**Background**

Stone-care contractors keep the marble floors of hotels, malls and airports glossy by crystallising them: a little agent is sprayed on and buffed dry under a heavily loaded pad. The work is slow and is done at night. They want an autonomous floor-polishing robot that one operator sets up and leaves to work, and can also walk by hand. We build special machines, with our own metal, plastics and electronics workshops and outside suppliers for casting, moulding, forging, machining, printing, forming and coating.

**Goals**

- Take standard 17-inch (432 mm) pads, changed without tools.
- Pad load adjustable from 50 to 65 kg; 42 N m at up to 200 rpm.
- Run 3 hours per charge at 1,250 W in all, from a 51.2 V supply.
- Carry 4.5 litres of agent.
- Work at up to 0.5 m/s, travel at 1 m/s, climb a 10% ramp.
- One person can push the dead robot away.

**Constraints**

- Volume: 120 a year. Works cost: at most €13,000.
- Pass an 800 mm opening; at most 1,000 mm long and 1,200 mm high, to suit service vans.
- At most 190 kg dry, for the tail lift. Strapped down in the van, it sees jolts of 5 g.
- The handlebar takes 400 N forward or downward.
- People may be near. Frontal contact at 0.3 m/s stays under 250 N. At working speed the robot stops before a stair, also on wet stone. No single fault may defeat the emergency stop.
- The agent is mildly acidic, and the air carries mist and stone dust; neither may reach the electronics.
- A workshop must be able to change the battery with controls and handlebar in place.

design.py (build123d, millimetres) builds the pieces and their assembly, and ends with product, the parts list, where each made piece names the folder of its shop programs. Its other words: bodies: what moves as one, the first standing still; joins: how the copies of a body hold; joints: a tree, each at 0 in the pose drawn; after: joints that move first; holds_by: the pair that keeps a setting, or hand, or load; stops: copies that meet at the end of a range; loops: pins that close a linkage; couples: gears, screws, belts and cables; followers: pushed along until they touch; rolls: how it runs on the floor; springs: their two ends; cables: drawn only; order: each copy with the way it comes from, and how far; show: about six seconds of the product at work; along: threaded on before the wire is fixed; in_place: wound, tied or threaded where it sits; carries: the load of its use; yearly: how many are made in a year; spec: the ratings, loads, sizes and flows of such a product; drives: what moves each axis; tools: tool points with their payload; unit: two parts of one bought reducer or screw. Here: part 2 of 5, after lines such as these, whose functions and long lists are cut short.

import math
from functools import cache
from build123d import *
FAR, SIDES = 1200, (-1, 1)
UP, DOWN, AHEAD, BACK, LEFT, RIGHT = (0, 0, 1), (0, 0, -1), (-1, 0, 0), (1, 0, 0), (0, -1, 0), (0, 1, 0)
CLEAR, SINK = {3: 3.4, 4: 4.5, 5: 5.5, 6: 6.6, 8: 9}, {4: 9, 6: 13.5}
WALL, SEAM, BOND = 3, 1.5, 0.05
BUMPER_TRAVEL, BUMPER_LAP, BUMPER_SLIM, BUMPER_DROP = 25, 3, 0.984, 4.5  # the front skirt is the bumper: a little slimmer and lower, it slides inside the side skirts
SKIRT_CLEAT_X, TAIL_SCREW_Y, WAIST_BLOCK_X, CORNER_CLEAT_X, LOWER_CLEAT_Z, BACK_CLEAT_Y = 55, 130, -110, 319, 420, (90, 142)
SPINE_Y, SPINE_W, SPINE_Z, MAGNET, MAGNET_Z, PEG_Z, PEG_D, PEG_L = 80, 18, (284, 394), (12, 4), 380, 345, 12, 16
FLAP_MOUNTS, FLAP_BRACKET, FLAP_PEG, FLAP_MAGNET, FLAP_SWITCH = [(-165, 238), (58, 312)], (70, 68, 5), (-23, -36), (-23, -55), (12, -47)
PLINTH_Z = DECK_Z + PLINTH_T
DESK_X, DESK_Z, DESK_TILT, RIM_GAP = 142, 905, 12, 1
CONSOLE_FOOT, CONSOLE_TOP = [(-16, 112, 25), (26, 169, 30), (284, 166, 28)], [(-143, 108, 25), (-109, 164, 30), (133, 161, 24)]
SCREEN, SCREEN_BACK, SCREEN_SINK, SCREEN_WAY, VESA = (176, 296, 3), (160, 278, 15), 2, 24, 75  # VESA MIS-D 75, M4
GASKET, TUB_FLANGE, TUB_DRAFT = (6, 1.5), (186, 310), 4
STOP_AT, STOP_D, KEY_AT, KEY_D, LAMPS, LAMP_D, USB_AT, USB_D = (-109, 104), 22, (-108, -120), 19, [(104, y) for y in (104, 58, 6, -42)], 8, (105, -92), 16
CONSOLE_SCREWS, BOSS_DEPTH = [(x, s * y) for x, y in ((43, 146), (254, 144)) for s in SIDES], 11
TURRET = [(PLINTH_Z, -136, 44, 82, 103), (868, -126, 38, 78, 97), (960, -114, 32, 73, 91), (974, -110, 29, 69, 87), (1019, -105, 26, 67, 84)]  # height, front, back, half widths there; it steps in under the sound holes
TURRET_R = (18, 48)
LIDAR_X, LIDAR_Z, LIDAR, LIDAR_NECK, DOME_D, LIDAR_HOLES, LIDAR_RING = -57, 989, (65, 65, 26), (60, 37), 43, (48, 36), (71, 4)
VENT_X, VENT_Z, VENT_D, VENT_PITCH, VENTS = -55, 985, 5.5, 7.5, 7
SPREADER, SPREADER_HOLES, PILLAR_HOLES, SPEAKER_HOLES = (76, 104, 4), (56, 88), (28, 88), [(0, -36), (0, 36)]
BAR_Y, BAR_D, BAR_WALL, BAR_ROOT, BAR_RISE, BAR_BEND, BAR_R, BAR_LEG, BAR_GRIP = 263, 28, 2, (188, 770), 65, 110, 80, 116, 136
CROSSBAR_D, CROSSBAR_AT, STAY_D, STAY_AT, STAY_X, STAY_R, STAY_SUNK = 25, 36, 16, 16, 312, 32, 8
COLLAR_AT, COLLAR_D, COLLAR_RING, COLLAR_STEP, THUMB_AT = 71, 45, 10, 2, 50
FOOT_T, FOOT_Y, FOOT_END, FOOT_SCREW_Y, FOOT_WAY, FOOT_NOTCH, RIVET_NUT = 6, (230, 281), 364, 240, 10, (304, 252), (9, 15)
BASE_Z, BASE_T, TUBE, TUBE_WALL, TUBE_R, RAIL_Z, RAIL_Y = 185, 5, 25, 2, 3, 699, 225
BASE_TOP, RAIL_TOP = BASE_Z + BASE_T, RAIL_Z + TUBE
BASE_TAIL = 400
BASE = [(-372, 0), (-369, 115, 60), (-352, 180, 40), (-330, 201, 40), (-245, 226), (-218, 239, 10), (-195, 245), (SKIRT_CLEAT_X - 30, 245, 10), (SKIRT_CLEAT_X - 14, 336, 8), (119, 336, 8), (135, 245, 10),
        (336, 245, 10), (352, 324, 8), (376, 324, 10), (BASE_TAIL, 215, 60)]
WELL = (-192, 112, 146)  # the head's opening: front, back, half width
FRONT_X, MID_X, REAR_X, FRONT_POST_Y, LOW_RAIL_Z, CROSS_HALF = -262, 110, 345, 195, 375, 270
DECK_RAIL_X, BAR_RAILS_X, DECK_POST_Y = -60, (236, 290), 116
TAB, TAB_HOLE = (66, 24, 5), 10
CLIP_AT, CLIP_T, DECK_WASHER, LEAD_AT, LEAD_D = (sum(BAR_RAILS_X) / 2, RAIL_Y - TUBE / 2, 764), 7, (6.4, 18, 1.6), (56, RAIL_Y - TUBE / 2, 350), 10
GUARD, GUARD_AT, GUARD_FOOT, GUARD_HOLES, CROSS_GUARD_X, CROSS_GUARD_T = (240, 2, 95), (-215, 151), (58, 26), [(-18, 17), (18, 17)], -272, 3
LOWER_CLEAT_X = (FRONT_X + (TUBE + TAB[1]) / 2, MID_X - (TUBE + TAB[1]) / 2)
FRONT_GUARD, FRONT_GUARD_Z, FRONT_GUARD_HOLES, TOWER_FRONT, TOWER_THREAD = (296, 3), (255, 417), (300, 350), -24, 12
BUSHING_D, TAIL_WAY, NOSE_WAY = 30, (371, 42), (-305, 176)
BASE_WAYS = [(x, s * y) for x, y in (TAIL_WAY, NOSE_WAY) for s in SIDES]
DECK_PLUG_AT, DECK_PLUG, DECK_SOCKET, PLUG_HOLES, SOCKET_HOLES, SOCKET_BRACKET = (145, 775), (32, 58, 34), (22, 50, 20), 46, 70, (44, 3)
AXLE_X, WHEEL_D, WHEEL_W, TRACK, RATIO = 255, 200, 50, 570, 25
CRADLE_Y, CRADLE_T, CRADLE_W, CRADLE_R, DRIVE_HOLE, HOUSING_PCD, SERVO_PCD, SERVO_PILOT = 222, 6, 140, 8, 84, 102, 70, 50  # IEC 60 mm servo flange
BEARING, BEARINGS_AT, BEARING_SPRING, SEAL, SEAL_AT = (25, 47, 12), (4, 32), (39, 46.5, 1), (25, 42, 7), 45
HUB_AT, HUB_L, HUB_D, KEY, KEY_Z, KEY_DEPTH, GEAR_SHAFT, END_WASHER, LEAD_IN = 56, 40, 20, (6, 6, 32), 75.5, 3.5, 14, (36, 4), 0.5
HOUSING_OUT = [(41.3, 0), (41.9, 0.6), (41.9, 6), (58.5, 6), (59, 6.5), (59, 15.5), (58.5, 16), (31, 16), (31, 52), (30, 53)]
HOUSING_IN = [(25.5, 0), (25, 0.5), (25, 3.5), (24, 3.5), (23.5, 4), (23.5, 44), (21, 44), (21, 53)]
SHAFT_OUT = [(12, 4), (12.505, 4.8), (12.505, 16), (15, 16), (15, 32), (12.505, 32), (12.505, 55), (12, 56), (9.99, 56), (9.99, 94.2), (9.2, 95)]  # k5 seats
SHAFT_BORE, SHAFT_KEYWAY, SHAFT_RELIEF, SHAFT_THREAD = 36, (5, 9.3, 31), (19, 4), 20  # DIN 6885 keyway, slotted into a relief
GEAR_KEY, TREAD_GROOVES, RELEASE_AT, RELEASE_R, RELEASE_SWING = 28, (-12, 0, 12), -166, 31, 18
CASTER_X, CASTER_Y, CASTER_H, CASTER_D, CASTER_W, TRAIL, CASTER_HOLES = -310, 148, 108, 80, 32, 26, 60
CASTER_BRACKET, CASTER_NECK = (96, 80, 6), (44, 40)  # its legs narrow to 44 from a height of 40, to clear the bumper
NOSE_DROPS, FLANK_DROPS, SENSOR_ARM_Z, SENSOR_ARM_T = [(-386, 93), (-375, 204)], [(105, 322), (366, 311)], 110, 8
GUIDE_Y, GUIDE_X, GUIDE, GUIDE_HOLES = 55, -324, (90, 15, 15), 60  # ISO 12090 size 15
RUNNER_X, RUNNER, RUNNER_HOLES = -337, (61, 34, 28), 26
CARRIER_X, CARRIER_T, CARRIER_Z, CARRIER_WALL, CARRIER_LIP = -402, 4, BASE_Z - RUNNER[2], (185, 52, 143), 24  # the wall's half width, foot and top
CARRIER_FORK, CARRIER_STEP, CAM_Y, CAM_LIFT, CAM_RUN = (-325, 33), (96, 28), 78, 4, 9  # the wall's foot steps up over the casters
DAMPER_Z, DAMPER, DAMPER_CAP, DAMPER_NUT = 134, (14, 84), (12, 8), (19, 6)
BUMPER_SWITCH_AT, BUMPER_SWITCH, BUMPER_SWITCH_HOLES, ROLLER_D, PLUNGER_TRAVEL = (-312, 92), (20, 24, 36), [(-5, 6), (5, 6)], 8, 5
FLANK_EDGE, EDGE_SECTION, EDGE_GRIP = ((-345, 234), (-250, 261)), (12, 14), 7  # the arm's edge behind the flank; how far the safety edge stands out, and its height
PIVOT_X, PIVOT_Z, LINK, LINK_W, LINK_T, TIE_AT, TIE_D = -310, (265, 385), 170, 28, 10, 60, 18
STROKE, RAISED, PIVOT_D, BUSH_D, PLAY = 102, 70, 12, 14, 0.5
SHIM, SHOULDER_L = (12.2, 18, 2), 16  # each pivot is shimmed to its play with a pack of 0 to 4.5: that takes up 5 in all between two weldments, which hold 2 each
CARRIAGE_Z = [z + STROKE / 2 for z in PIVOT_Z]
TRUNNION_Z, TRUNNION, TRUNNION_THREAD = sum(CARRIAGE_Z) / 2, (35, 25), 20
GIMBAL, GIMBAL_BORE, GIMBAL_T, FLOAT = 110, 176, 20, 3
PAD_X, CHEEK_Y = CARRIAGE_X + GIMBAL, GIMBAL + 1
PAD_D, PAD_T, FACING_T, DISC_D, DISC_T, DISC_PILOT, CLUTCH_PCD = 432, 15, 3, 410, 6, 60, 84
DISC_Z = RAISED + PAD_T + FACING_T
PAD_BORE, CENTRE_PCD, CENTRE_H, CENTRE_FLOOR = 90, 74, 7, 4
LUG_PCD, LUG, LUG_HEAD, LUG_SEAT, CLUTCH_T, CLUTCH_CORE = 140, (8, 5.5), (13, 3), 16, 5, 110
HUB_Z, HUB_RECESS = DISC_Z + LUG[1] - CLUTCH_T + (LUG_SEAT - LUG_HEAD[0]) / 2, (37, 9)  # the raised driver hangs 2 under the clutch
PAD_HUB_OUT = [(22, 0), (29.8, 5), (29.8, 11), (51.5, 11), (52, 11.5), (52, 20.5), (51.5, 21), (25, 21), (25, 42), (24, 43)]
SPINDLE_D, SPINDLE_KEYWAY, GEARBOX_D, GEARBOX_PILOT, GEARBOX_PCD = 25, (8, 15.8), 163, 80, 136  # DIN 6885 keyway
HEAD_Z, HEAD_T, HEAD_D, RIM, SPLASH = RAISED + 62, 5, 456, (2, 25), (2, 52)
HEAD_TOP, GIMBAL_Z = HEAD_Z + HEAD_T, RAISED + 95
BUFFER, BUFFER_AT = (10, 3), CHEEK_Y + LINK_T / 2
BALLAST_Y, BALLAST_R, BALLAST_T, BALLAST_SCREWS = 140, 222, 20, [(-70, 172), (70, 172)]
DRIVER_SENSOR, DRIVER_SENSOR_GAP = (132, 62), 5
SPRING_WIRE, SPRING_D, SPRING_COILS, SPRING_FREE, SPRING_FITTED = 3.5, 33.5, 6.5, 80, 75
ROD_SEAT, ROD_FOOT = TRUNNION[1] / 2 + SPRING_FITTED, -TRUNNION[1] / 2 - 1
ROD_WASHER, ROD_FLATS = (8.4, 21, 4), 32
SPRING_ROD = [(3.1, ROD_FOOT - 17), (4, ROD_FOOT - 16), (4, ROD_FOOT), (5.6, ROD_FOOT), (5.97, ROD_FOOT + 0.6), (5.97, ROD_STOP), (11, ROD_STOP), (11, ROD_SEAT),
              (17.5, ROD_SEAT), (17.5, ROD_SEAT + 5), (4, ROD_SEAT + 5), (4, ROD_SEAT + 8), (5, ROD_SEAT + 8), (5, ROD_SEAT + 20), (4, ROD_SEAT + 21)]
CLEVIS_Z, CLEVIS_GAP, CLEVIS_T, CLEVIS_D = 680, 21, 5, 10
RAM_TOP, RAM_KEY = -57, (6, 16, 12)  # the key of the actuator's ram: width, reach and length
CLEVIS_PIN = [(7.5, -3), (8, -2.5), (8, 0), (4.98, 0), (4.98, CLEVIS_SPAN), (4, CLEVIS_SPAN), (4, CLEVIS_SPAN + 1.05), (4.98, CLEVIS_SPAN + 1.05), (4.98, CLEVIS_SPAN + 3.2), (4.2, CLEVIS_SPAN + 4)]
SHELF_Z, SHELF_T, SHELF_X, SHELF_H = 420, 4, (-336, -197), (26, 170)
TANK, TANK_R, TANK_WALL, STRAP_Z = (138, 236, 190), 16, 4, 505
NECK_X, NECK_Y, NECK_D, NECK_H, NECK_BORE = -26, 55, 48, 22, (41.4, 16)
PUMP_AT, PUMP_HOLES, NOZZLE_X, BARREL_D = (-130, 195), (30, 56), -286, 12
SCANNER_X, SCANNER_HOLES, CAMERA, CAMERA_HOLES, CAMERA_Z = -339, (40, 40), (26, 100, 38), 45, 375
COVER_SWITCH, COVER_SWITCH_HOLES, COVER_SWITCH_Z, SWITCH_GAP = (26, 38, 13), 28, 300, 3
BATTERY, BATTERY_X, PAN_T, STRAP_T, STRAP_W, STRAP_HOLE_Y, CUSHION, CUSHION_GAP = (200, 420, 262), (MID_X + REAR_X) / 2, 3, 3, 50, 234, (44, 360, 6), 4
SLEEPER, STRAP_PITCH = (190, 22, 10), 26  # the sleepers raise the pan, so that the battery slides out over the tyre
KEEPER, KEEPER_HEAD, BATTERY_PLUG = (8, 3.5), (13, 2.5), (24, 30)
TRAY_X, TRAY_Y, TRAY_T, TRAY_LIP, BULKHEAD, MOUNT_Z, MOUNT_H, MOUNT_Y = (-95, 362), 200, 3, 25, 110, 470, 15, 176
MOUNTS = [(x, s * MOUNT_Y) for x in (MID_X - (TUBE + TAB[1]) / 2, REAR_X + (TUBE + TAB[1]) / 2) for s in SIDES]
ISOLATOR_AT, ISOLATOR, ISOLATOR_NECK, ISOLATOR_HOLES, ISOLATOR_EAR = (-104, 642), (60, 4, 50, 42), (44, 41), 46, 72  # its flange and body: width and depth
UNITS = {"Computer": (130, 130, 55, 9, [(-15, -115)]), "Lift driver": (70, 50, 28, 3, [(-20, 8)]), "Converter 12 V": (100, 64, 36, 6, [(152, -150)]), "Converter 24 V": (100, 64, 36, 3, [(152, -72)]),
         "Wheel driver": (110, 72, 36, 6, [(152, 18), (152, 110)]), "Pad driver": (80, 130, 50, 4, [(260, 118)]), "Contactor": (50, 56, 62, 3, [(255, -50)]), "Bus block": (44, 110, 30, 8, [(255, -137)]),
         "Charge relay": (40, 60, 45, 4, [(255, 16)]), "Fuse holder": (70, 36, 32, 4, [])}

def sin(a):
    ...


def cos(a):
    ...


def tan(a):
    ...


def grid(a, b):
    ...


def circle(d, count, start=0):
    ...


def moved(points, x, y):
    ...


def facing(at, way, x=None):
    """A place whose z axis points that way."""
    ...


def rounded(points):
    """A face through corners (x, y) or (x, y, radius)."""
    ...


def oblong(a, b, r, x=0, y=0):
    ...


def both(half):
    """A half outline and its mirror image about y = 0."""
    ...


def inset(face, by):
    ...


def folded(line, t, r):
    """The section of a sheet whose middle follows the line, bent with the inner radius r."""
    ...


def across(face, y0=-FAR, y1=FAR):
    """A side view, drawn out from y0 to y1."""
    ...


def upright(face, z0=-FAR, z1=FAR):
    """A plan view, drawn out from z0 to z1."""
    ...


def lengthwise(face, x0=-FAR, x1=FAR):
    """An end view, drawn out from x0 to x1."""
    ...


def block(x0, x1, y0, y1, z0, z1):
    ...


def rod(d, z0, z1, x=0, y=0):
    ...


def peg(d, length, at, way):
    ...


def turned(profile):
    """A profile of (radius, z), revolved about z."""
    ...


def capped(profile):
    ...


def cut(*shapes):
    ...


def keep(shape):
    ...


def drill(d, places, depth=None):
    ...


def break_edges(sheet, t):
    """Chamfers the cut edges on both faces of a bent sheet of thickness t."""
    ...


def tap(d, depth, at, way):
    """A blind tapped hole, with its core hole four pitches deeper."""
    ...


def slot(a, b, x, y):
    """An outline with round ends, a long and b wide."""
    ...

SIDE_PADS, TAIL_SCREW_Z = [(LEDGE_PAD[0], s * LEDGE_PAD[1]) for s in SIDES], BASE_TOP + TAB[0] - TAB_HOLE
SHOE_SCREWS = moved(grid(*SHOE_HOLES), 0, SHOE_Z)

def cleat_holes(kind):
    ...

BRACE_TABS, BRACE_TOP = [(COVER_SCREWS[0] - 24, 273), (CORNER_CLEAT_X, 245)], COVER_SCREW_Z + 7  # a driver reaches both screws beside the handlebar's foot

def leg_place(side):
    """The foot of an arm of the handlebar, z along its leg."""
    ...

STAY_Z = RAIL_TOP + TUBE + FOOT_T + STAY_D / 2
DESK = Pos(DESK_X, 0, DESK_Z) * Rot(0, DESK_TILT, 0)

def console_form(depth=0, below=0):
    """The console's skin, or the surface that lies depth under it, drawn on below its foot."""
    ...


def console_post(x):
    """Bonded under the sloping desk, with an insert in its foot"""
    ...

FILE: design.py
def make_long_post():
    return console_post(CONSOLE_SCREWS[0][0])


def make_short_post():
    return console_post(CONSOLE_SCREWS[2][0])


DESK_HOLES = [(STOP_D + 0.4, STOP_AT), (KEY_D + 0.4, KEY_AT), (USB_D, USB_AT), *((LAMP_D, p) for p in LAMPS)]
SCREEN_WINDOW = oblong(SCREEN[0] + 1, SCREEN[1] + 1, 6.5)


def make_console():
    with BuildPart() as console:
        add(console_form())
        cut(console_form(WALL, 10))
        cut(block(-FAR, FAR, -FAR, FAR, 0, PLINTH_Z + RIM_GAP), DESK * upright(SCREEN_WINDOW, -5, 5), *(DESK * rod(d, -5, 5, *p) for d, p in DESK_HOLES))
    return console.part


def make_console_gasket():
    """Stuck on the plinth; the console's rim squeezes it by a third, all round"""
    outline = rounded(both(CONSOLE_FOOT))
    with BuildPart() as gasket:
        add(upright(outline, 0, GASKET[1]))
        cut(upright(inset(outline, GASKET[0])))
    return gasket.part


def turret_form(depth=0):
    """The turret's skin, or the surface that lies depth under it, drawn on below its foot."""
    foot, *knees, top = TURRET
    rows = [(foot[0] - 10, foot[1] - 1, *(v + 1 for v in foot[2:]))] * bool(depth) + [(z - depth / 4, *row) for z, *row in (foot, *knees)] + [top]
    with BuildPart() as form:
        loft([Pos(0, 0, z) * inset(rounded(both([(front, slim, TURRET_R[0]), (back, wide, TURRET_R[1])])), depth) for z, front, back, slim, wide in rows], ruled=True)
        keep(block(-FAR, FAR, -FAR, FAR, 0, top[0] - depth))
        fillet(form.edges().group_by(Axis.Z)[-1], 6 - depth)
    return form.part.solid()


TURRET_TOP, LIDAR_BORE = TURRET[-1][0], LIDAR_NECK[0] + 5
VENT_HOLES = [(VENT_X + (k - VENTS // 2) * VENT_PITCH, s * 90, VENT_Z) for s in SIDES for k in range(VENTS)]


TURRET_BOSSES, NOTCH = moved(grid(*SPREADER_HOLES), LIDAR_X, 0), (CONSOLE_TOP[0][0] - 1.5, 0.4)


def make_turret_boss():
    """Bonded under the turret's top, for a tapping screw"""
    high = TURRET_TOP - WALL - LIDAR_Z
    with BuildPart() as part:
        add(turned(capped([(4.5, 0), (4.5, high - 6), (8, high - 2), (8, high)])))
        cut(rod(3.3, 0, BOSS_DEPTH))
    return part.part


def turret_notch():
    """Where the console runs into the turret."""
    x, z = NOTCH
    return DESK * across(rounded([(x, -200), (x, z, 5), (100, z), (100, -200)]))


def make_turret():
    """Its foot stands clear of the plinth, so that what gets in by the sound holes or the notch runs out again."""
    with BuildPart() as turret:
        add(turret_form())
        cut(turret_form(WALL))
        cut(rod(LIDAR_BORE, TURRET_TOP - 10, TURRET_TOP, LIDAR_X, 0), turret_notch(), block(-FAR, FAR, -FAR, FAR, 0, PLINTH_Z + RIM_GAP))
        cut(*(peg(VENT_D, 30, p, (0, -p[1], 0)) for p in VENT_HOLES))
    return turret.part


def make_spreader():
    with BuildPart() as plate:
        add(upright(oblong(*SPREADER[:2], 8), 0, SPREADER[2]))
        drill(CLEAR[4], grid(*SPREADER_HOLES))
        drill(CLEAR[3], grid(*LIDAR_HOLES))
        drill(3, SPEAKER_HOLES)
        drill(4, grid(*PILLAR_HOLES))
    return plate.part


RING_PROFILE = [(LIDAR_BORE / 2 - BOND, -2.5), (LIDAR_BORE / 2 - BOND, 0), (LIDAR_RING[0] / 2, 0), (LIDAR_RING[0] / 2, LIDAR_RING[1] - 2), (LIDAR_RING[0] / 2 - 2, LIDAR_RING[1])]
RING_BORE = LIDAR_NECK[0] + 0.4


def make_lidar_ring():
    with BuildPart() as bezel:
        add(turned(capped(RING_PROFILE)))
        drill(RING_BORE, [(0, 0)])
    return bezel.part


# ---- Handlebar

GRIP_WAY = Vector(sin(BAR_BEND), 0, cos(BAR_BEND))
GRIP_END = Vector(BAR_R * (1 - cos(BAR_BEND)), 0, BAR_LEG + BAR_R * sin(BAR_BEND)) + GRIP_WAY * BAR_GRIP
GRIP_UNDER = Vector(cos(BAR_BEND), 0, -sin(BAR_BEND))
THUMB = facing((BAR_R * (1 - cos(THUMB_AT)), 0, BAR_LEG + BAR_R * sin(THUMB_AT)), (sin(THUMB_AT), 0, cos(THUMB_AT)), x=(cos(THUMB_AT), 0, -sin(THUMB_AT)))
STAY_BEND = 90 + BAR_RISE - BAR_BEND
STAY_END = (leg_place(0) * Pos(GRIP_END - GRIP_WAY * STAY_AT + GRIP_UNDER * STAY_SUNK)).position
STAY_RUNS = (STAY_END.X - (STAY_END.Z - STAY_Z) / tan(STAY_BEND) - STAY_X - STAY_R * tan(STAY_BEND / 2), (STAY_END.Z - STAY_Z) / sin(STAY_BEND) - STAY_R * tan(STAY_BEND / 2))


def bent_tube(d, wall, first, angle, radius, second):
    """It starts along z and bends toward x."""
    at = lambda a: Vector(radius * (1 - cos(a)), 0, first + radius * sin(a))
    with BuildPart() as tube:
        with BuildLine() as path:
            Line((0, 0, 0), at(0))
            ThreePointArc(at(0), at(angle / 2), at(angle))
            Line(at(angle), at(angle) + Vector(sin(angle), 0, cos(angle)) * second)
        with BuildSketch():
            Circle(d / 2)
            if wall:
                Circle(d / 2 - wall, mode=Mode.SUBTRACT)
        sweep(path=path.line)
    return tube.part


def make_bar_arm():
    with BuildPart() as arm:
        add(bent_tube(BAR_D, BAR_WALL, BAR_LEG, BAR_BEND, BAR_R, BAR_GRIP))
        cut(peg(STAY_D + 0.2, BAR_D, GRIP_END - GRIP_WAY * STAY_AT, GRIP_UNDER))
        cut(THUMB * peg(6, BAR_D, (0, 0, 0), BACK))  # cable way
    return arm.part


def make_stay():
    return bent_tube(STAY_D, BAR_WALL, STAY_RUNS[0], STAY_BEND, STAY_R, STAY_RUNS[1])


CROSSBAR_HALF = BAR_Y - 8


def make_crossbar():
    with BuildPart() as bar:
        add(peg(CROSSBAR_D, 2 * CROSSBAR_HALF, (-CROSSBAR_HALF, 0, 0), BACK))
        cut(peg(CROSSBAR_D - 2 * BAR_WALL, FAR, (-FAR / 2, 0, 0), BACK))
        drill(BAR_D + 0.2, [(s * BAR_Y, 0) for s in SIDES])
        cut(rod(4, 0, CROSSBAR_D))  # vent
    return bar.part


def bar_foot(side):
    """Its slanted end carries the leg, its level end the stay. z = 0 lies on the frame."""
    z, slope = BAR_ROOT[1] - RAIL_TOP - TUBE, 90 - BAR_RISE
    under = Vector(BAR_ROOT[0] - FOOT_T / 2 * sin(slope), z - FOOT_T / 2 * cos(slope))
    line = [(under.X - 20 * cos(slope), under.Y + 20 * sin(slope)), (under.X + (under.Y - FOOT_T / 2) / tan(slope), FOOT_T / 2), (FOOT_END, FOOT_T / 2)]
    with BuildPart() as foot:
        add(across(folded(line, FOOT_T, 8), side * FOOT_Y[0], side * FOOT_Y[1]))
        cut(upright(rounded([(300, side * FOOT_Y[1]), (322, side * (BAR_Y + 11)), (345, side * (BAR_Y + 11)), (FOOT_END, side * (BAR_Y + 3)), (400, side * BAR_Y), (400, side * 300), (300, side * 300)])))
        cut(upright(oblong(100, 100, 5, FOOT_NOTCH[0] + 50, side * (FOOT_NOTCH[1] - 50))))
        drill(CLEAR[6], [(x, side * FOOT_SCREW_Y) for x in BAR_RAILS_X])
        cut(Pos(0, 0, -RAIL_TOP - TUBE) * leg_place(side) * rod(FOOT_WAY, -10, 1))
    return foot.part


def make_left_foot():
    return bar_foot(-1)


def make_right_foot():
    return bar_foot(1)


# ---- Frame

GUARD_SCREWS = [(GUARD_AT[0] + x, s * (GUARD_AT[1] + y)) for s in SIDES for x, y in GUARD_HOLES]
DROPS = [(x, s * y, z) for row, z in ((NOSE_DROPS, SENSOR_ARM_Z + SENSOR_ARM_T), (FLANK_DROPS, BASE_TOP)) for x, y in row for s in SIDES]
BUMPER_SWITCHES = [facing((BUMPER_SWITCH_AT[0], s * BUMPER_SWITCH_AT[1], BASE_Z), UP, (s, 0, 0)) for s in SIDES]
SWITCH_SCREWS = [(BUMPER_SWITCH_AT[0] + x, s * (BUMPER_SWITCH_AT[1] + y)) for s in SIDES for x, y in BUMPER_SWITCH_HOLES]
GUIDE_SCREWS = [(GUIDE_X + a * GUIDE_HOLES / 2, s * GUIDE_Y) for s in SIDES for a in SIDES]
RUNNER_SCREWS = [p for s in SIDES for p in moved(grid(RUNNER_HOLES, RUNNER_HOLES), RUNNER_X, s * GUIDE_Y)]


def make_base_plate():
    with BuildPart() as plate:
        add(upright(rounded(both(BASE)), 0, BASE_T))
        cut(upright(oblong(WELL[1] - WELL[0], 2 * WELL[2], 15, (WELL[0] + WELL[1]) / 2)))
        drill(BUSHING_D, BASE_WAYS)
        drill(CLEAR[4], moved(grid(*SCANNER_HOLES), SCANNER_X, 0))
        drill(4, moved(grid(*PUMP_HOLES), *PUMP_AT) + SIDE_PADS + GUARD_SCREWS)
        drill(CLEAR[4], SWITCH_SCREWS)
        drill(CLEAR[5], GUIDE_SCREWS)
        drill(BARREL_D + 0.5, [(NOZZLE_X, 0), *(p[:2] for p in DROPS[4:])])
    return plate.part


def make_bumper_carrier(brushed=True):
    """Its wall takes the skirt and meets the shock absorbers; the edges of its fork are the switches' cams, and the fork's lips stop on the ends of the rails."""
    t, (half, foot, top), lip, wide = CARRIER_T, CARRIER_WALL, GUIDE_X + GUIDE[0] / 2, CAM_Y + CAM_LIFT
    x0, x1, z, cam = CARRIER_X + t / 2, lip + t / 2, CARRIER_Z - t / 2, BUMPER_SWITCH_AT[0] - 1
    heel, rise = CARRIER_STEP
    wall = [(CASTER_Y + 10, top, 8), (half, SENSOR_ARM_Z + 10, 5), (half, foot + rise, 8), (heel + rise, foot + rise, 8), (heel, foot, 8)]
    with BuildPart() as carrier:
        add(across(folded([(x0, foot), (x0, z), (x1, z), (x1, CARRIER_Z + CARRIER_LIP)], t, t), -wide, wide))
        keep(upright(rounded(both([(CARRIER_X, wide), (cam - CAM_RUN, wide), (cam, CAM_Y), (lip + t, CAM_Y)]))))
        cut(upright(oblong(100, 2 * CARRIER_FORK[1], 8, CARRIER_FORK[0] + 50)))
        add(lengthwise(rounded(wall + [(-y, *rest) for y, *rest in wall[::-1]]), CARRIER_X, CARRIER_X + t))
        if brushed:
            break_edges(carrier, t)
        drill(CLEAR[4], RUNNER_SCREWS)
        cut(*(peg(5, t, (CARRIER_X, *p), BACK) for p in SHOE_SCREWS))
    return carrier.part


def make_sensor_arm():
    """Welded behind the wall of the bumper's carrier, it holds two drop sensors and the safety edge behind a flank; the left one lies upside down."""
    x, half, ((x0, y0), (x1, y1)), (a, b) = CARRIER_X + CARRIER_T, CARRIER_WALL[0], NOSE_DROPS, FLANK_EDGE
    clear_x, clear_y = CASTER_X - CASTER_BRACKET[0] / 2 - BUMPER_TRAVEL - 2, CASTER_Y + CASTER_BRACKET[1] / 2 + 3
    with BuildPart() as arm:
        add(upright(rounded([(x, y0 - 12), (x, half + 1), (x - 2, half + 1), (x1 - 14, y1 + 8, 15), (a[0] - 14, a[1] - 4, 15), a, b, (b[0] + 5, b[1] - 18, 5), (x1 + 20, y1 + 2, 20), (x1 + 12, clear_y, 5), (clear_x, clear_y, 3),
                             (clear_x, y0 + 12, 2), (x0 + 12, y0 + 12, 6), (x0 + 12, y0 - 12, 6)]), 0, SENSOR_ARM_T))
        drill(BARREL_D + 0.5, NOSE_DROPS)
    return arm.part


def make_flap_bracket():
    """Welded under the base plate; drawn with y as the height. The rear one also carries the flap's switch."""
    width, height, t = FLAP_BRACKET
    with BuildPart() as bracket:
        add(upright(rounded([(-width / 2, 0), (-width / 2, -height, 6), (width / 2, -height, 6), (width / 2, 0)]), -t, 0))
        drill(PEG_D + 0.6, [FLAP_PEG])
        drill(4, [(FLAP_SWITCH[0] + s * COVER_SWITCH_HOLES / 2, FLAP_SWITCH[1]) for s in SIDES])
    return bracket.part


def make_front_guard():
    """Screwed across the towers, it closes the lift off from the nose. It carries the front camera, the cover switch and the front panel. Drawn with y as the height."""
    (width, t), (z0, z1) = FRONT_GUARD, FRONT_GUARD_Z
    with BuildPart() as guard:
        add(upright(oblong(width, z1 - z0, 6, 0, (z0 + z1) / 2), 0, t))
        drill(CLEAR[5], [(s * BUFFER_AT, z) for s in SIDES for z in FRONT_GUARD_HOLES])
        drill(PEG_D + 0.6, [(s * SPINE_Y, PEG_Z) for s in SIDES])
        drill(CLEAR[3], [(s * CAMERA_HOLES / 2, CAMERA_Z) for s in SIDES])
        drill(4, [(s * COVER_SWITCH_HOLES / 2 - SPINE_Y, COVER_SWITCH_Z) for s in SIDES])
    return guard.part


def make_socket_bracket():
    """Welded to the left side rail, under the shoulder cover. Drawn about the socket's middle, with y as the height."""
    (width, t), foot, top = SOCKET_BRACKET, RAIL_Z + 6 - DECK_PLUG_AT[1], SOCKET_HOLES / 2 + 9
    with BuildPart() as bracket:
        add(upright(rounded([(-width / 2, foot), (width / 2, foot), (width / 2, top, 6), (-width / 2, top, 6)]), -t, 0))
        cut(upright(oblong(DECK_SOCKET[0] + 1, DECK_SOCKET[1] + 1, 3)))
        drill(4, [(0, s * SOCKET_HOLES / 2) for s in SIDES])
    return bracket.part


def make_side_guard():
    """It keeps a hand in the scanner's slot from the lift's links."""
    length, t, height = GUARD
    with BuildPart() as guard:
        add(lengthwise(folded([(0, height), (0, t / 2), (GUARD_FOOT[1], t / 2)], t, t), -GUARD_FOOT[0] / 2, GUARD_FOOT[0] / 2))
        add(across(oblong(length, height - 3 * t, 5, 0, (height + 3 * t) / 2), -t / 2, t / 2))
        drill(CLEAR[4], GUARD_HOLES)
    return guard.part


def make_cross_guard():
    """It closes the slot behind the scanner, and braces the towers."""
    with BuildPart() as guard:
        add(upright(rounded([(-CHEEK_Y, 0), (CHEEK_Y, 0), (CHEEK_Y, GUARD[2], 5), (-CHEEK_Y, GUARD[2], 5)]), 0, CROSS_GUARD_T))
    return guard.part


def square_tube(length, holes=()):
    """Along z from 0. holes: diameter and place, through both walls along x."""
    with BuildPart() as tube:
        with BuildSketch():
            RectangleRounded(TUBE, TUBE, TUBE_R)
            RectangleRounded(TUBE - 2 * TUBE_WALL, TUBE - 2 * TUBE_WALL, TUBE_R - TUBE_WALL, mode=Mode.SUBTRACT)
        extrude(amount=length)
        for d, z in holes:
            drill(d, [facing((0, 0, z), BACK)])
    return tube.part


POST, SIDE_RAIL, END_RAIL = RAIL_Z - BASE_TOP, REAR_X - FRONT_X + TUBE, 2 * RAIL_Y - TUBE


def make_post():
    return square_tube(POST, [(4, 40)])


def make_side_rail():
    return square_tube(SIDE_RAIL)


def make_end_rail():
    return square_tube(END_RAIL, [(d, END_RAIL / 2 + s * y) for d, y in ((CLEAR[3], CAMERA_HOLES / 2), (RIVET_NUT[0], DECK_POST_Y)) for s in SIDES])


def make_cross_rail():
    return square_tube(2 * CROSS_HALF, [(RIVET_NUT[0], CROSS_HALF + s * FOOT_SCREW_Y) for s in SIDES])


def make_tab():
    with BuildPart() as tab:
        add(upright(rounded([(TAB_HOLE - TAB[0], -TAB[1] / 2), (TAB_HOLE, -TAB[1] / 2, 8), (TAB_HOLE, TAB[1] / 2, 8), (TAB_HOLE - TAB[0], TAB[1] / 2)]), -TAB[2], 0))
        drill(5, [(0, 0)])
    return tab.part


CLIP_PLACES, LEAD_PLACE = [facing((CLIP_AT[0], s * CLIP_AT[1], CLIP_AT[2]), (0, s, 0), UP) for s in SIDES], facing(LEAD_AT, RIGHT, AHEAD)


def tab_places():
    lower = [(x, y, LOWER_CLEAT_Z) for x, (_, y, _) in zip(LOWER_CLEAT_X * 2, cleat_holes("lower"))]
    outward = [(x, s * y, RAIL_Z) for s in SIDES for x, y in BRACE_TABS] + lower
    return ([facing(p, UP, (0, math.copysign(1, p[1]), 0)) for p in outward] + [facing(p, UP, BACK) for p in cleat_holes("back")]
            + [facing((x, y, MOUNT_Z), UP, (0, -math.copysign(1, y), 0)) for x, y in MOUNTS] + CLIP_PLACES + [LEAD_PLACE]
            + [facing((BASE_TAIL, s * TAIL_SCREW_Y, TAIL_SCREW_Z), BACK, UP) for s in SIDES])


def make_drive_cradle(brushed=True):
    y, top, foot = CRADLE_Y + CRADLE_T / 2, BASE_Z - WHEEL_D / 2 - CRADLE_T / 2, -64
    with BuildPart() as cradle:
        add(lengthwise(folded([(-y, foot), (-y, top), (y, top), (y, foot)], CRADLE_T, CRADLE_R), -CRADLE_W / 2, CRADLE_W / 2))
        keep(across(rounded([(-CRADLE_W / 2, foot, 45), (CRADLE_W / 2, foot, 45), (CRADLE_W / 2, 200), (-CRADLE_W / 2, 200)])))
        cut(upright(oblong(70, 320, 30)))
        if brushed:
            break_edges(cradle, CRADLE_T)
        drill(DRIVE_HOLE, [facing((0, 0, 0), RIGHT)])
        cut(*(peg(6, FAR, (x, -FAR / 2, z), RIGHT) for x, z in circle(HOUSING_PCD, 6)))
    return cradle.part


def make_caster_bracket():
    """Its front leg holds a shock absorber of the bumper."""
    (length, width, t), (neck, knee) = CASTER_BRACKET, CASTER_NECK
    x, high = (length - t) / 2, BASE_Z - CASTER_H
    with BuildPart() as bracket:
        add(across(folded([(-x, high), (-x, t / 2), (x, t / 2), (x, high)], t, t), -width / 2, width / 2))
        keep(lengthwise(rounded([(-width / 2, 0), (width / 2, 0), (width / 2, knee), (neck / 2, high), (-neck / 2, high), (-width / 2, knee)])))
        drill(6, grid(CASTER_HOLES, CASTER_HOLES))
        cut(peg(DAMPER[0] + 0.5, length / 2, (0, 0, DAMPER_Z - CASTER_H), AHEAD))
    return bracket.part


def make_tower():
    """Drawn with the links' pivots on x = 0 and y as the height."""
    with BuildPart() as tower:
        add(upright(rounded([(TOWER_FRONT, BASE_TOP), (85, BASE_TOP), (34, PIVOT_Z[0] - 30, 20), (34, SHELF_Z), (-20, SHELF_Z), (TOWER_FRONT, PIVOT_Z[1])]), -LINK_T / 2, LINK_T / 2))
        drill(10, [(0, z) for z in PIVOT_Z])
        for z in FRONT_GUARD_HOLES:
            tap(5, TOWER_THREAD, (TOWER_FRONT, z, 0), BACK)
    return tower.part


def make_clevis_lug():
    with BuildPart() as lug:
        add(upright(rounded([(-9.5, RAIL_TOP - CLEVIS_Z), (-14, -14, 11), (14, -14, 11), (9.5, RAIL_TOP - CLEVIS_Z)]), -CLEVIS_T / 2, CLEVIS_T / 2))
        drill(CLEVIS_D, [(0, 0)])
    return lug.part


def make_tank_shelf():
    """The tank lifts out over its low front lip; its high back wall closes the lift off."""
    x0, x1, z = SHELF_X[0] - SHELF_T / 2, SHELF_X[1] + SHELF_T / 2, SHELF_T / 2
    with BuildPart() as shelf:
        add(across(folded([(x0, SHELF_H[0]), (x0, z), (x1, z), (x1, SHELF_H[1])], SHELF_T, SHELF_T), -TANK[1] / 2, TANK[1] / 2))
    return shelf.part


# ---- Wheel drive: z points outward from the cradle's inner face

def make_bearing_housing():
    with BuildPart() as housing:
        add(turned(HOUSING_OUT + HOUSING_IN[::-1]))
        drill(CLEAR[6], circle(HOUSING_PCD, 6))
        drill(5, circle(SERVO_PCD, 4))
    return housing.part


def key_seat(width, length, x0, x1, z):
    """A parallel key with round ends, lying along z between the radii x0 and x1."""
    return facing((0, 0, z), BACK, UP) * upright(slot(length, width, 0, 0), x0, x1)


def make_wheel_shaft():
    z0, z1 = SHAFT_OUT[0][1], SHAFT_OUT[-1][1]
    width, reach, depth = SHAFT_KEYWAY
    with BuildPart() as shaft:
        add(turned(capped(SHAFT_OUT)))
        cut(turned(capped([(GEAR_SHAFT / 2 + LEAD_IN, z0), (GEAR_SHAFT / 2, z0 + LEAD_IN), (GEAR_SHAFT / 2, z0 + SHAFT_BORE)])), block(0, reach, -width / 2, width / 2, z0, z0 + depth))
        cut(rod(SHAFT_RELIEF[0], z0 + depth, z0 + depth + SHAFT_RELIEF[1]))
        tap(8, SHAFT_THREAD, (0, 0, z1), DOWN)
        cut(key_seat(KEY[0], KEY[2], HUB_D / 2 - KEY_DEPTH, HUB_D, KEY_Z))
    return shaft.part


def make_end_washer():
    with BuildPart() as washer:
        add(rod(END_WASHER[0], 0, END_WASHER[1]))
        drill(CLEAR[8], [(0, 0)])
    return washer.part


def make_wheel_key():
    with BuildPart() as key:
        add(key_seat(KEY[0], KEY[2], HUB_D / 2 - KEY_DEPTH, HUB_D / 2 - KEY_DEPTH + KEY[1], KEY_Z))
    return key.part


def sleeve(bore, outside, z0, z1):
    with BuildPart() as part:
        add(rod(outside, z0, z1))
        drill(bore, [(0, 0)])
    return part.part

def bearing_ring(bore, outside):
    a, b, c, w = bore / 2, outside / 2, 0.6, BEARING[2]
    with BuildPart() as part:
        add(turned([(a + c, 0), (b - c, 0), (b, c), (b, w - c), (b - c, w), (a + c, w), (a, w - c), (a, c)]))
    return part.part


WHEEL_AT = TRACK / 2 - CRADLE_Y


def make_wheel():
    a, b, web = WHEEL_AT - WHEEL_W / 2, WHEEL_AT + WHEEL_W / 2, HUB_AT + 10
    with BuildPart() as wheel:
        add(turned([(HUB_D / 2, HUB_AT), (21, HUB_AT), (23, web, 4), (76, web, 4), (78, a), (85, a), (85, b), (78, b), (76, web + 9, 4), (23, web + 9, 4), (21, HUB_AT + HUB_L), (HUB_D / 2, HUB_AT + HUB_L)]))
        cut(block(0, HUB_D / 2 + 2.8, -KEY[0] / 2, KEY[0] / 2, 0, 100))
        drill(28, circle(100, 6, 30))
    return wheel.part


def make_tyre():
    a, b = WHEEL_AT - WHEEL_W / 2, WHEEL_AT + WHEEL_W / 2
    with BuildPart() as tyre:
        add(turned([(85, a), (WHEEL_D / 2, a, 6), (WHEEL_D / 2, b, 6), (85, b)]))
        cut(*(turned([(WHEEL_D / 2 - 3, WHEEL_AT + z), (WHEEL_D / 2 + 1, WHEEL_AT + z - 2), (WHEEL_D / 2 + 1, WHEEL_AT + z + 2)]) for z in TREAD_GROOVES))
    return tyre.part


REDUCER_L, MOTOR_END, BRAKE_END, ENCODER_END, MOTOR_SOCKETS = 75, -150, -182, -208, (-135, -195)
HUB_SCREW = facing((12, 4, 10.5 - REDUCER_L), RIGHT)


def servo_flange(z0, z1, turn=0):
    return Rot(0, 0, turn) * upright(rounded([(a * 30, b * 30, 5) for a, b in ((-1, -1), (1, -1), (1, 1), (-1, 1))]), z0, z1)


def make_reducer():
    with BuildPart() as case:
        add([rod(59, -REDUCER_L, 0), servo_flange(-8, 0, 45), servo_flange(-REDUCER_L, 15 - REDUCER_L), rod(SERVO_PILOT - 0.04, 0, BEARINGS_AT[0] - BEARING_SPRING[2])])
        cut(rod(SERVO_PILOT, -REDUCER_L, -8), rod(17.1, -8, 5), HUB_SCREW * rod(9, 0, 40))
        cut(*(rod(CLEAR[5], -8, 0, *p) for p in circle(SERVO_PCD, 4)), *(rod(5, -REDUCER_L, 15 - REDUCER_L, *p) for p in circle(SERVO_PCD, 4, 45)))
    return case.part


def make_reducer_output():
    with BuildPart() as output:
        add([rod(48, -40, -8.2), rod(17, -9, 3), rod(GEAR_SHAFT - 0.02, 0, GEAR_KEY + 8), key_seat(SHAFT_KEYWAY[0] - 0.02, GEAR_KEY, 4, SHAFT_KEYWAY[1] - 0.3, GEAR_KEY / 2 + 6)])
    return output.part


def make_reducer_input():
    """Its slit hub clamps the motor's shaft."""
    with BuildPart() as sun:
        add([rod(30, -58, -40.5), rod(40, 4 - REDUCER_L, -58)])
        cut(rod(GEAR_SHAFT, -REDUCER_L, -46), block(0, 25, -0.75, 0.75, -REDUCER_L, -56), block(0, 25, -25, 25, -58, -56))
        cut(HUB_SCREW * rod(7.6, 0, 20), HUB_SCREW * rod(CLEAR[4], -4, 0), HUB_SCREW * rod(4, -25, 0))
    return sun.part


def make_wheel_motor():
    with BuildPart() as stator:
        add([servo_flange(-REDUCER_L - 8, -REDUCER_L), rod(59, MOTOR_END, -REDUCER_L), rod(SERVO_PILOT - 0.04, -REDUCER_L, 3 - REDUCER_L), peg(16, 39, (0, 0, MOTOR_SOCKETS[0]), BACK)])
        cut(rod(31, MOTOR_END + 4, -REDUCER_L - 10), rod(GEAR_SHAFT + 0.1, MOTOR_END, 0))
        drill(CLEAR[5], circle(SERVO_PCD, 4, 45))
    return stator.part


def make_wheel_rotor():
    with BuildPart() as rotor:
        add([rod(GEAR_SHAFT, MOTOR_END + 2, -47), rod(30, MOTOR_END + 4.2, -REDUCER_L - 10.2), rod(10, ENCODER_END + 8, MOTOR_END + 2)])
    return rotor.part


def make_wheel_brake():
    """With a groove for its release lever, and a seat for the cable's sheath on either hand."""
    with BuildPart() as brake:
        add(rod(57, BRAKE_END, MOTOR_END))
        cut(rod(60, RELEASE_AT - 3, RELEASE_AT + 3))
        add([rod(40, BRAKE_END, MOTOR_END), *(block(20, RELEASE_R + 5, s * 16, s * 20, RELEASE_AT - 6, RELEASE_AT + 6) for s in SIDES)])
        cut(rod(10.2, BRAKE_END, MOTOR_END), peg(5.5, 60, (RELEASE_R, -30, RELEASE_AT), RIGHT))
    return brake.part


def make_brake_lever():
    """Turned either way, its ramps lift the armature off the disc; the brake's springs turn it back."""
    with BuildPart() as lever:
        add([rod(49, RELEASE_AT - 2.9, RELEASE_AT + 2.9), block(0, RELEASE_R + 5, -4, 4, RELEASE_AT - 2.9, RELEASE_AT + 2.9)])
        drill(40.1, [(0, 0, RELEASE_AT)])
    return lever.part


def make_wheel_encoder():
    with BuildPart() as encoder:
        add([turned(capped([(25, ENCODER_END), (27, ENCODER_END + 2), (27, BRAKE_END)])), peg(14, 39, (0, 0, MOTOR_SOCKETS[1]), BACK)])
        cut(rod(10.1, ENCODER_END + 6, BRAKE_END))
    return encoder.part


def make_caster_plate():
    with BuildPart() as plate:
        add([upright(oblong(78, 78, 8), -3, 0), rod(54, -9, -3), rod(12, -16, -9), rod(22, -19, -16)])
        drill(CLEAR[6], grid(CASTER_HOLES, CASTER_HOLES))
    return plate.part


CASTER_AXLE = CASTER_D / 2 - CASTER_H


def make_caster_fork():
    y = CASTER_W / 2 + 2
    with BuildPart() as fork:
        add(across(rounded([(-26, -9.1), (28, -9.1), (TRAIL + 13, CASTER_AXLE - 12, 11), (TRAIL - 12, CASTER_AXLE - 12, 11), (-26, -22)]), -y - 3, y + 3))
        cut(block(-50, 50, -y, y, -100, -15.9), rod(12.1, -20, 0))
        add(peg(10, 2 * y + 8, (TRAIL, -y - 4, CASTER_AXLE), RIGHT))
    return fork.part


def make_caster_wheel():
    a, r = CASTER_W / 2, CASTER_D / 2
    with BuildPart() as wheel:
        add(turned([(5.03, -a - 1.8), (11, -a - 1.8), (13, 6 - a), (27, 6 - a), (29, -a), (r, -a, 6), (r, a, 6), (29, a), (27, a - 6), (13, a - 6), (11, a + 1.8), (5.03, a + 1.8)]))
    return wheel.part


# ---- Lift and head

def make_link():
    with BuildPart() as link:
        add(upright(slot(LINK + LINK_W, LINK_W, LINK / 2, 0), -LINK_T / 2, LINK_T / 2))
        drill(BUSH_D, [(0, 0), (LINK, 0)])
    return link.part


LINK_Y = CHEEK_Y + LINK_T + SHIM[2] + PLAY + 1


def make_link_tie():
    with BuildPart() as tie:
        add(rod(TIE_D, -LINK_Y, LINK_Y))
    return tie.part


SKID = GIMBAL_Z - HEAD_TOP - BUFFER[1] - (BUFFER_AT + BUFFER[0] / 2) * tan(FLOAT)
CHEEK_TOP, YOKE = CARRIAGE_Z[1] - GIMBAL_Z + 19, (150, 5, 34)


def make_cheek():
    """Drawn about the gimbal's axis, with y as the height. Its lower edge meets the buffers."""
    x = -GIMBAL
    with BuildPart() as cheek:
        add(upright(rounded([(-126, -SKID, 3), (126, -SKID, 3), (126, 2, 5), (20, 24, 40), (x + 22, 160, 40), (x + 22, CHEEK_TOP, 15), (x - 41, CHEEK_TOP, 3), (x - 41, 118, 20), (-126, 20)]), -LINK_T / 2, LINK_T / 2))
        cut(upright(rounded([(-102, 26, 10), (-24, 32, 10), (-104, 128, 6)])))
        drill(BUSH_D, [(0, 0), (x, TRUNNION_Z - GIMBAL_Z)])
        drill(10, [(x, z - GIMBAL_Z) for z in CARRIAGE_Z])
    return cheek.part


def make_yoke():
    with BuildPart() as yoke:
        add(block(-YOKE[0] / 2, YOKE[0] / 2, -CHEEK_Y, CHEEK_Y, 0, YOKE[1]))
        cut(upright(oblong(80, 140, 25)))
    return yoke.part


SEAT = GIMBAL - PLAY - SHIM[2]


def make_trunnion():
    with BuildPart() as bar:
        Box(TRUNNION[0], 2 * SEAT, TRUNNION[1])
        drill(BUSH_D, [(0, 0)])
        for s in SIDES:
            tap(10, TRUNNION_THREAD, (0, s * SEAT, 0), (0, -s, 0))
    return bar.part


def make_gimbal_ring():
    with BuildPart() as gimbal:
        add(upright(oblong(2 * SEAT, 2 * SEAT, 85), -GIMBAL_T / 2, GIMBAL_T / 2))
        drill(GIMBAL_BORE, [(0, 0)])
        drill(10, [facing((0, 0, 0), way) for way in (BACK, RIGHT)])
    return gimbal.part


def make_head_lug():
    foot = HEAD_TOP - GIMBAL_Z
    with BuildPart() as lug:
        add(upright(rounded([(-32, foot), (32, foot), (32, foot + 6), (12, 15, 14), (-12, 15, 14), (-32, foot + 6)]), -LINK_T / 2, LINK_T / 2))
        drill(BUSH_D, [(0, 0)])
    return lug.part


def make_head_plate():
    with BuildPart() as plate:
        add(rod(HEAD_D, 0, HEAD_T))
        drill(GEARBOX_PILOT + 0.3, [(0, 0)])
        drill(BARREL_D + 0.5, [DRIVER_SENSOR])
        drill(CLEAR[8], circle(GEARBOX_PCD, 4, 45) + [(x, s * y) for x, y in BALLAST_SCREWS for s in SIDES])
    return plate.part


RIM_R_IN, SPLASH_R, HOOP_ANGLE = HEAD_D / 2 - SPLASH[0] - RIM[0], HEAD_D / 2 - SPLASH[0] - 0.3, 359.8  # the band draws the rubber 0.3 onto the rim


def hoop(radius, t, height):
    """A strip rolled to a ring, hanging from z = 0."""
    with BuildPart() as part:
        with BuildSketch(Plane.XZ):
            with Locations((radius + t / 2, -height / 2)):
                Rectangle(t, height)
        revolve(axis=Axis.Z, revolution_arc=HOOP_ANGLE)
    return part.part


def make_head_rim():
    return hoop(RIM_R_IN, *RIM)


def make_splash_ring():
    return hoop(SPLASH_R, *SPLASH)


def make_ballast():
    with BuildPart() as weight:
        with BuildSketch() as outline:
            Circle(BALLAST_R)
            split(bisect_by=Plane.XZ.offset(-BALLAST_Y), keep=Keep.BOTTOM)
            fillet(outline.vertices().group_by(Axis.Y)[0], 10)
        extrude(amount=BALLAST_T)
        drill(8, BALLAST_SCREWS)
    return weight.part


def make_pad_hub():
    """Its conical nose finds the pad driver; the spindle's washer and screw lie inside it."""
    with BuildPart() as hub:
        add(turned(capped(PAD_HUB_OUT)))
        with Locations((0, 0, PAD_HUB_OUT[-1][1])):
            CounterSinkHole(SPINDLE_D / 2, SPINDLE_D / 2 + LEAD_IN, counter_sink_angle=90)
        cut(rod(HUB_RECESS[0], 0, HUB_RECESS[1]), block(0, SPINDLE_KEYWAY[1], -SPINDLE_KEYWAY[0] / 2, SPINDLE_KEYWAY[0] / 2, 0, 50))
        drill(6, circle(CLUTCH_PCD, 4, 45))
    return hub.part


def clutch_outline():
    """Three arms, each with a flared jaw that opens the way the pad turns."""
    r, half = LUG_PCD / 2, LUG[0] / 2 + 0.2
    arm = rounded([(30, -18), (r + 16, -18, 3), (r + 16, 14, 10), (30, 40)])
    mouth = rounded([(r - half, 0), (r - half - 0.6, -7), (r - 11, -20), (r + 9, -20), (r + half, -7), (r + half, 0)])
    with BuildSketch(mode=Mode.PRIVATE) as outline:
        Circle(CLUTCH_CORE / 2)
        add([Rot(0, 0, a) * arm for a in (0, 120, 240)])
        cut(*(Rot(0, 0, a) * mouth for a in (0, 120, 240)))
        with PolarLocations(r, 3):
            Circle(half, mode=Mode.SUBTRACT)
    return outline.sketch.face()


def clutch_blank():
    with BuildPart() as blank:
        add(upright(clutch_outline(), 0, CLUTCH_T))
        drill(DISC_PILOT, [(0, 0)])
    return blank.part


def make_clutch_plate():
    """The pad's drag keeps the driver's three lugs home in the jaws; raised, their heads settle 1.5 into the countersunk seats. A hand lifts the driver and twists it on or off."""
    with BuildPart() as clutch:
        add(clutch_blank())
        with Locations(*(facing((*p, 0), DOWN) for p in circle(CLUTCH_PCD, 4, 45))):
            CounterSinkHole(CLEAR[6] / 2, SINK[6] / 2, counter_sink_angle=90)
        with Locations(*((*p, CLUTCH_T) for p in circle(LUG_PCD, 3))):
            CounterSinkHole(LUG[0] / 2, LUG_SEAT / 2, counter_sink_angle=90)
    return clutch.part


def make_pad_disc():
    with BuildPart() as disc:
        add(rod(DISC_D, 0, DISC_T))
        drill(DISC_PILOT, [(0, 0)])
        drill(4, circle(CENTRE_PCD, 2))
        drill(6, circle(LUG_PCD, 3))
    return disc.part


def make_pad_centre():
    """It centres the pad, which is pressed onto the hooks of the facing and peeled off by hand."""
    with BuildPart() as centre:
        add(turned([(DISC_PILOT / 2, 0), (PAD_BORE / 2 - 0.5, 0), (PAD_BORE / 2 - 0.5, CENTRE_H - 2), (PAD_BORE / 2 - 1.5, CENTRE_H), (DISC_PILOT / 2, CENTRE_H)]))
        with Locations(*((*p, CENTRE_FLOOR) for p in circle(CENTRE_PCD, 2))):
            CounterSinkHole(CLEAR[4] / 2, SINK[4] / 2, counter_sink_angle=90)
    return centre.part


def make_pad():
    with BuildPart() as pad:
        add(turned([(PAD_BORE / 2, PAD_T), (PAD_BORE / 2, 0), (PAD_D / 2, 0, 3), (PAD_D / 2, PAD_T, 3)]))
    return pad.part


def make_spring_rod():
    with BuildPart() as plunger:
        add(turned(capped(SPRING_ROD)))
        keep(block(-FAR, FAR, -ROD_FLATS / 2, ROD_FLATS / 2, -FAR, FAR))
    return plunger.part


def make_load_spring():
    return sleeve(SPRING_D - 2 * SPRING_WIRE, SPRING_D, 0, SPRING_FITTED)


def make_clevis_pin():
    with BuildPart() as pin:
        add(turned(capped(CLEVIS_PIN)))
    return pin.part


PAD_SOCKET = (80, 34, 215)


def make_pad_motor():
    """z = 0 lies on the head plate."""
    r = GEARBOX_D / 2
    with BuildPart() as case:
        add(turned(capped([(GEARBOX_PILOT / 2, -3), (GEARBOX_PILOT / 2, 0), (r, 0), (r, 82), (r - 8, 90), (72, 90), (72, 102), (68, 102), (68, 262), (71, 262), (71, 288), (62, 300)])))
        with Locations((0, 0, 182)), PolarLocations(69, 24, 7.5):
            Box(6, 3, 140)
        add([upright(oblong(36, 56, 6, PAD_SOCKET[0] - 4), PAD_SOCKET[2] - 25, PAD_SOCKET[2] + 25), peg(18, PAD_SOCKET[1], (PAD_SOCKET[0], 0, PAD_SOCKET[2]), RIGHT)])
        cut(rod(32.1, -3, 40), rod(60.4, 10, 70), *(rod(8, 0, 20, *p) for p in circle(GEARBOX_PCD, 4, 45)))
    return case.part


DRIVER_SENSOR_L = HEAD_TOP - DISC_Z - DISC_T - DRIVER_SENSOR_GAP
SPINDLE_END = HUB_Z + HUB_RECESS[1] + 0.5 - HEAD_TOP


def make_pad_spindle():
    shoulder_z = HUB_Z + PAD_HUB_OUT[-1][1] - HEAD_TOP
    with BuildPart() as spindle:
        add([rod(60, 10.2, 69.8), rod(32, shoulder_z, 20), rod(SPINDLE_D - 0.02, SPINDLE_END, 0), key_seat(SPINDLE_KEYWAY[0] - 0.02, 32, 8, SPINDLE_KEYWAY[1] - 0.3, SPINDLE_END + 16.8)])
        cut(rod(8, SPINDLE_END, SPINDLE_END + 20))
    return spindle.part


RAM_END, ACTUATOR_SOCKET = TRUNNION_Z + ROD_SEAT + 5 - CLEVIS_Z, (38, 54, -32)


def ram_key(play=0, travel=0):
    width, reach, length = RAM_KEY
    return block(0, reach + play, -width / 2 - play, width / 2 + play, RAM_TOP - length - travel - play, RAM_TOP + play)


def make_actuator():
    """It hangs from its eye at the origin. With the front panel off, a hexagon key reaches its hand crank over the tank."""
    with BuildPart() as case:
        add(across(rounded([(-13, -16), (13, -16), (13, 13, 12), (-13, 13, 12)]), -10, 10))
        add([upright(oblong(54, 110, 26, 0, 28), -50, -16), rod(42, RAM_END + 12, -50), rod(52, -165, -50, 0, 54), peg(14, ACTUATOR_SOCKET[0], (0, *ACTUATOR_SOCKET[1:]), BACK)])
        add(peg(16, 34, (0, 0, -33), AHEAD))
        cut(facing((-34, 0, -33), BACK) * hexagon(6, 0, 8), rod(25.1, RAM_END, RAM_TOP + 1), ram_key(0.1, STROKE), peg(CLEVIS_D + 0.05, 40, (0, -20, 0), RIGHT))
    return case.part


def make_actuator_ram():
    """Its key runs in the case and takes the screw's torque, since the spring rod turns freely in the trunnion."""
    with BuildPart() as ram:
        add([rod(25, RAM_END, RAM_TOP), ram_key()])
        cut(rod(10, RAM_END, RAM_END + 20))
    return ram.part


# ---- Dosing, supply and electronics

NECK_TOP = TANK[2] + NECK_H


def tank_form(depth=0, above=0):
    with BuildPart() as form:
        add(block(depth - TANK[0] / 2, TANK[0] / 2 - depth, depth - TANK[1] / 2, TANK[1] / 2 - depth, depth, TANK[2] - depth))
        fillet(form.edges(), TANK_R - depth)
        add([rod(NECK_D - 2 * depth, TANK[2] - 2 * TANK_R, NECK_TOP + above, NECK_X, s * NECK_Y) for s in SIDES])
        fillet([e for e in form.edges(Select.LAST) if abs(e.center().Z - TANK[2] + depth) < 0.01], 2 + depth)
    return form.part.solid()


def make_tank():
    """The left neck is for filling, the right one takes the suction tube."""
    with BuildPart() as tank:
        add(tank_form())
        cut(tank_form(TANK_WALL, 1), *(rod(NECK_BORE[0], NECK_TOP - NECK_BORE[1], NECK_TOP, NECK_X, s * NECK_Y) for s in SIDES))
    return tank.part


def ribbed(bore, length, squeeze=0.5):
    """The profile of a rubber plug's shank, with two ribs that the bore squeezes."""
    r = bore / 2
    return [(r - 1.5, -length), *(p for z in (2.5 - length, 1 - length / 2) for p in ((r + squeeze, z), (r - 0.2, z + 0.8), (r - 0.2, z + 1.5))), (r - 0.2, 0)]


def bung():
    """z = 0 lies on the neck."""
    return turned(capped([*ribbed(NECK_BORE[0], NECK_BORE[1] - 2, 0.3), (NECK_D / 2, 0), (NECK_D / 2, 4, 2)]))


def make_filler_cap():
    with BuildPart() as cap:
        add([bung(), lengthwise(oblong(40, 36, 12, 0, 16), -4, 4)])
        cut(lengthwise(oblong(28, 22, 8, 0, 16), -4, 4))
    return cap.part


def make_tank_cap():
    """With its suction tube, strainer and level switch."""
    depth = NECK_TOP - TANK_WALL - 4
    with BuildPart() as cap:
        add(bung())
        add([rod(8, -depth, 14, 0, 8), rod(20, -depth, 25 - depth, 0, 6), rod(7, 0, 12, 0, -10), rod(16, 35 - depth, 55 - depth, 0, 8)])
    return cap.part


def make_tank_strap():
    x0, x1, y = -TANK[0] / 2, TANK[0] / 2 + SHELF_T, TANK[1] / 2
    inner = rounded([(x0, -y, TANK_R), (x1, -y), (x1, y), (x0, y, TANK_R)])
    with BuildPart() as strap:
        add([upright(inset(inner, -1.2), -12.5, 12.5), block(x0 - 8, x0 - 1, -20, 20, -15, 15)])
        cut(upright(inner))
    return strap.part


def make_pump():
    with BuildPart() as pump:
        add([upright(oblong(46, 68, 6), 0, 4), block(-20, 20, -12, 12, 4, 20), peg(40, 72, (-26, 0, 34), BACK), lengthwise(oblong(46, 50, 8, 0, 41), -52, -26)])
        add([rod(7, 60, 78, -39, y) for y in (-12, 12)] + [peg(10, 10, (46, 0, 34), BACK)])
        drill(CLEAR[4], grid(*PUMP_HOLES))
    return pump.part


def barrel(below, above):
    """A threaded M12 x 1 barrel with a hexagon that seats at z = 0."""
    with BuildPart() as part:
        with BuildSketch():
            RegularPolygon(8.5, 6, major_radius=False)
        extrude(amount=6)
        add([rod(BARREL_D, -below, 0), rod(7, 6, above)])
    return part.part


STRAP_SCREWS = [(BATTERY_X + a * STRAP_PITCH / 2, s * STRAP_HOLE_Y) for s in SIDES for a in SIDES]
TERMINALS = [(x, -BATTERY[1] / 2 - 12, BATTERY[2] - 40) for x in (-78, -48, 48)]


def make_battery():
    with BuildPart() as pack:
        add(block(-BATTERY[0] / 2, BATTERY[0] / 2, -BATTERY[1] / 2, BATTERY[1] / 2, 0, BATTERY[2]))
        fillet(pack.edges(), 6)
        add([peg(20, 14, p, RIGHT) for p in TERMINALS])
        cut(*(peg(8, 10, p, RIGHT) for p in TERMINALS[:2]))
        cut(*(across(oblong(56, 28, 8, s * 60, BATTERY[2] / 2), -FAR, 20 - BATTERY[1] / 2) for s in SIDES))  # hand grips
    return pack.part


def make_battery_plug():
    """A push-lock elbow; z = 0 lies on the battery's socket, and x points along its lead."""
    depth, tail = BATTERY_PLUG
    with BuildPart() as elbow:
        add([rod(20, 0, depth), peg(14, tail, (0, 0, depth / 2), BACK), rod(8, -10, 0)])
    return elbow.part


def make_isolator():
    """z = 0 lies on the bulkhead. Its knob lies in a cup that comes through the rear panel."""
    (flange, t, body, depth), (neck, reach) = ISOLATOR, ISOLATOR_NECK
    with BuildPart() as switch:
        add([upright(oblong(flange, flange, 6), 0, t), rod(body, 0, depth), rod(neck, -reach, 0)])
        cut(rod(neck - 4, -reach, 16 - reach))
        add(block(-18, 18, -4, 4, -reach, 16 - reach))
        drill(CLEAR[4], grid(ISOLATOR_HOLES, ISOLATOR_HOLES))
    return switch.part


def make_sleeper():
    with BuildPart() as bar:
        add(upright(oblong(*SLEEPER[:2], 3), 0, SLEEPER[2]))
        drill(5, [(s * STRAP_PITCH / 2, 0) for s in SIDES])
    return bar.part


def make_battery_pan():
    x = BATTERY[0] / 2 + 1 + PAN_T / 2
    with BuildPart() as pan:
        add(across(folded([(-x, 24), (-x, PAN_T / 2), (x, PAN_T / 2), (x, 24)], PAN_T, PAN_T), -STRAP_HOLE_Y - 12, STRAP_HOLE_Y + 12))
        cut(upright(oblong(130, 310, 25)))
        drill(CLEAR[5], moved(STRAP_SCREWS, -BATTERY_X, 0))
    return pan.part


def make_battery_strap():
    """Its forked right foot slides under two keepers, so that the two screws on the left free it. It squeezes the cushion on the battery by a third."""
    z, r = STRAP_T / 2, KEEPER[0] / 2 + 0.4
    y, top, end = BATTERY[1] / 2 + 1 + z, BATTERY[2] + CUSHION_GAP + z, STRAP_HOLE_Y + 12
    with BuildPart() as strap:
        add(lengthwise(folded([(-end, z), (-y, z), (-y, top), (y, top), (y, z), (end, z)], STRAP_T, STRAP_T), -STRAP_W / 2, STRAP_W / 2))
        drill(CLEAR[5], moved(STRAP_SCREWS[:2], -BATTERY_X, 0))
        for x, y in moved(STRAP_SCREWS[2:], -BATTERY_X, 0):
            drill(2 * r, [(x, y)])
            cut(upright(rounded([(x - r, y), (x + r, y), (x + r, end - 6), (x + r + 3, end), (x - r - 3, end), (x - r, end - 6)])))
    return strap.part


def unit_holes(name):
    length, width = UNITS[name][:2]
    corners = grid(length - 16, width - 16)
    return corners if length * width > 7000 else corners[::3]
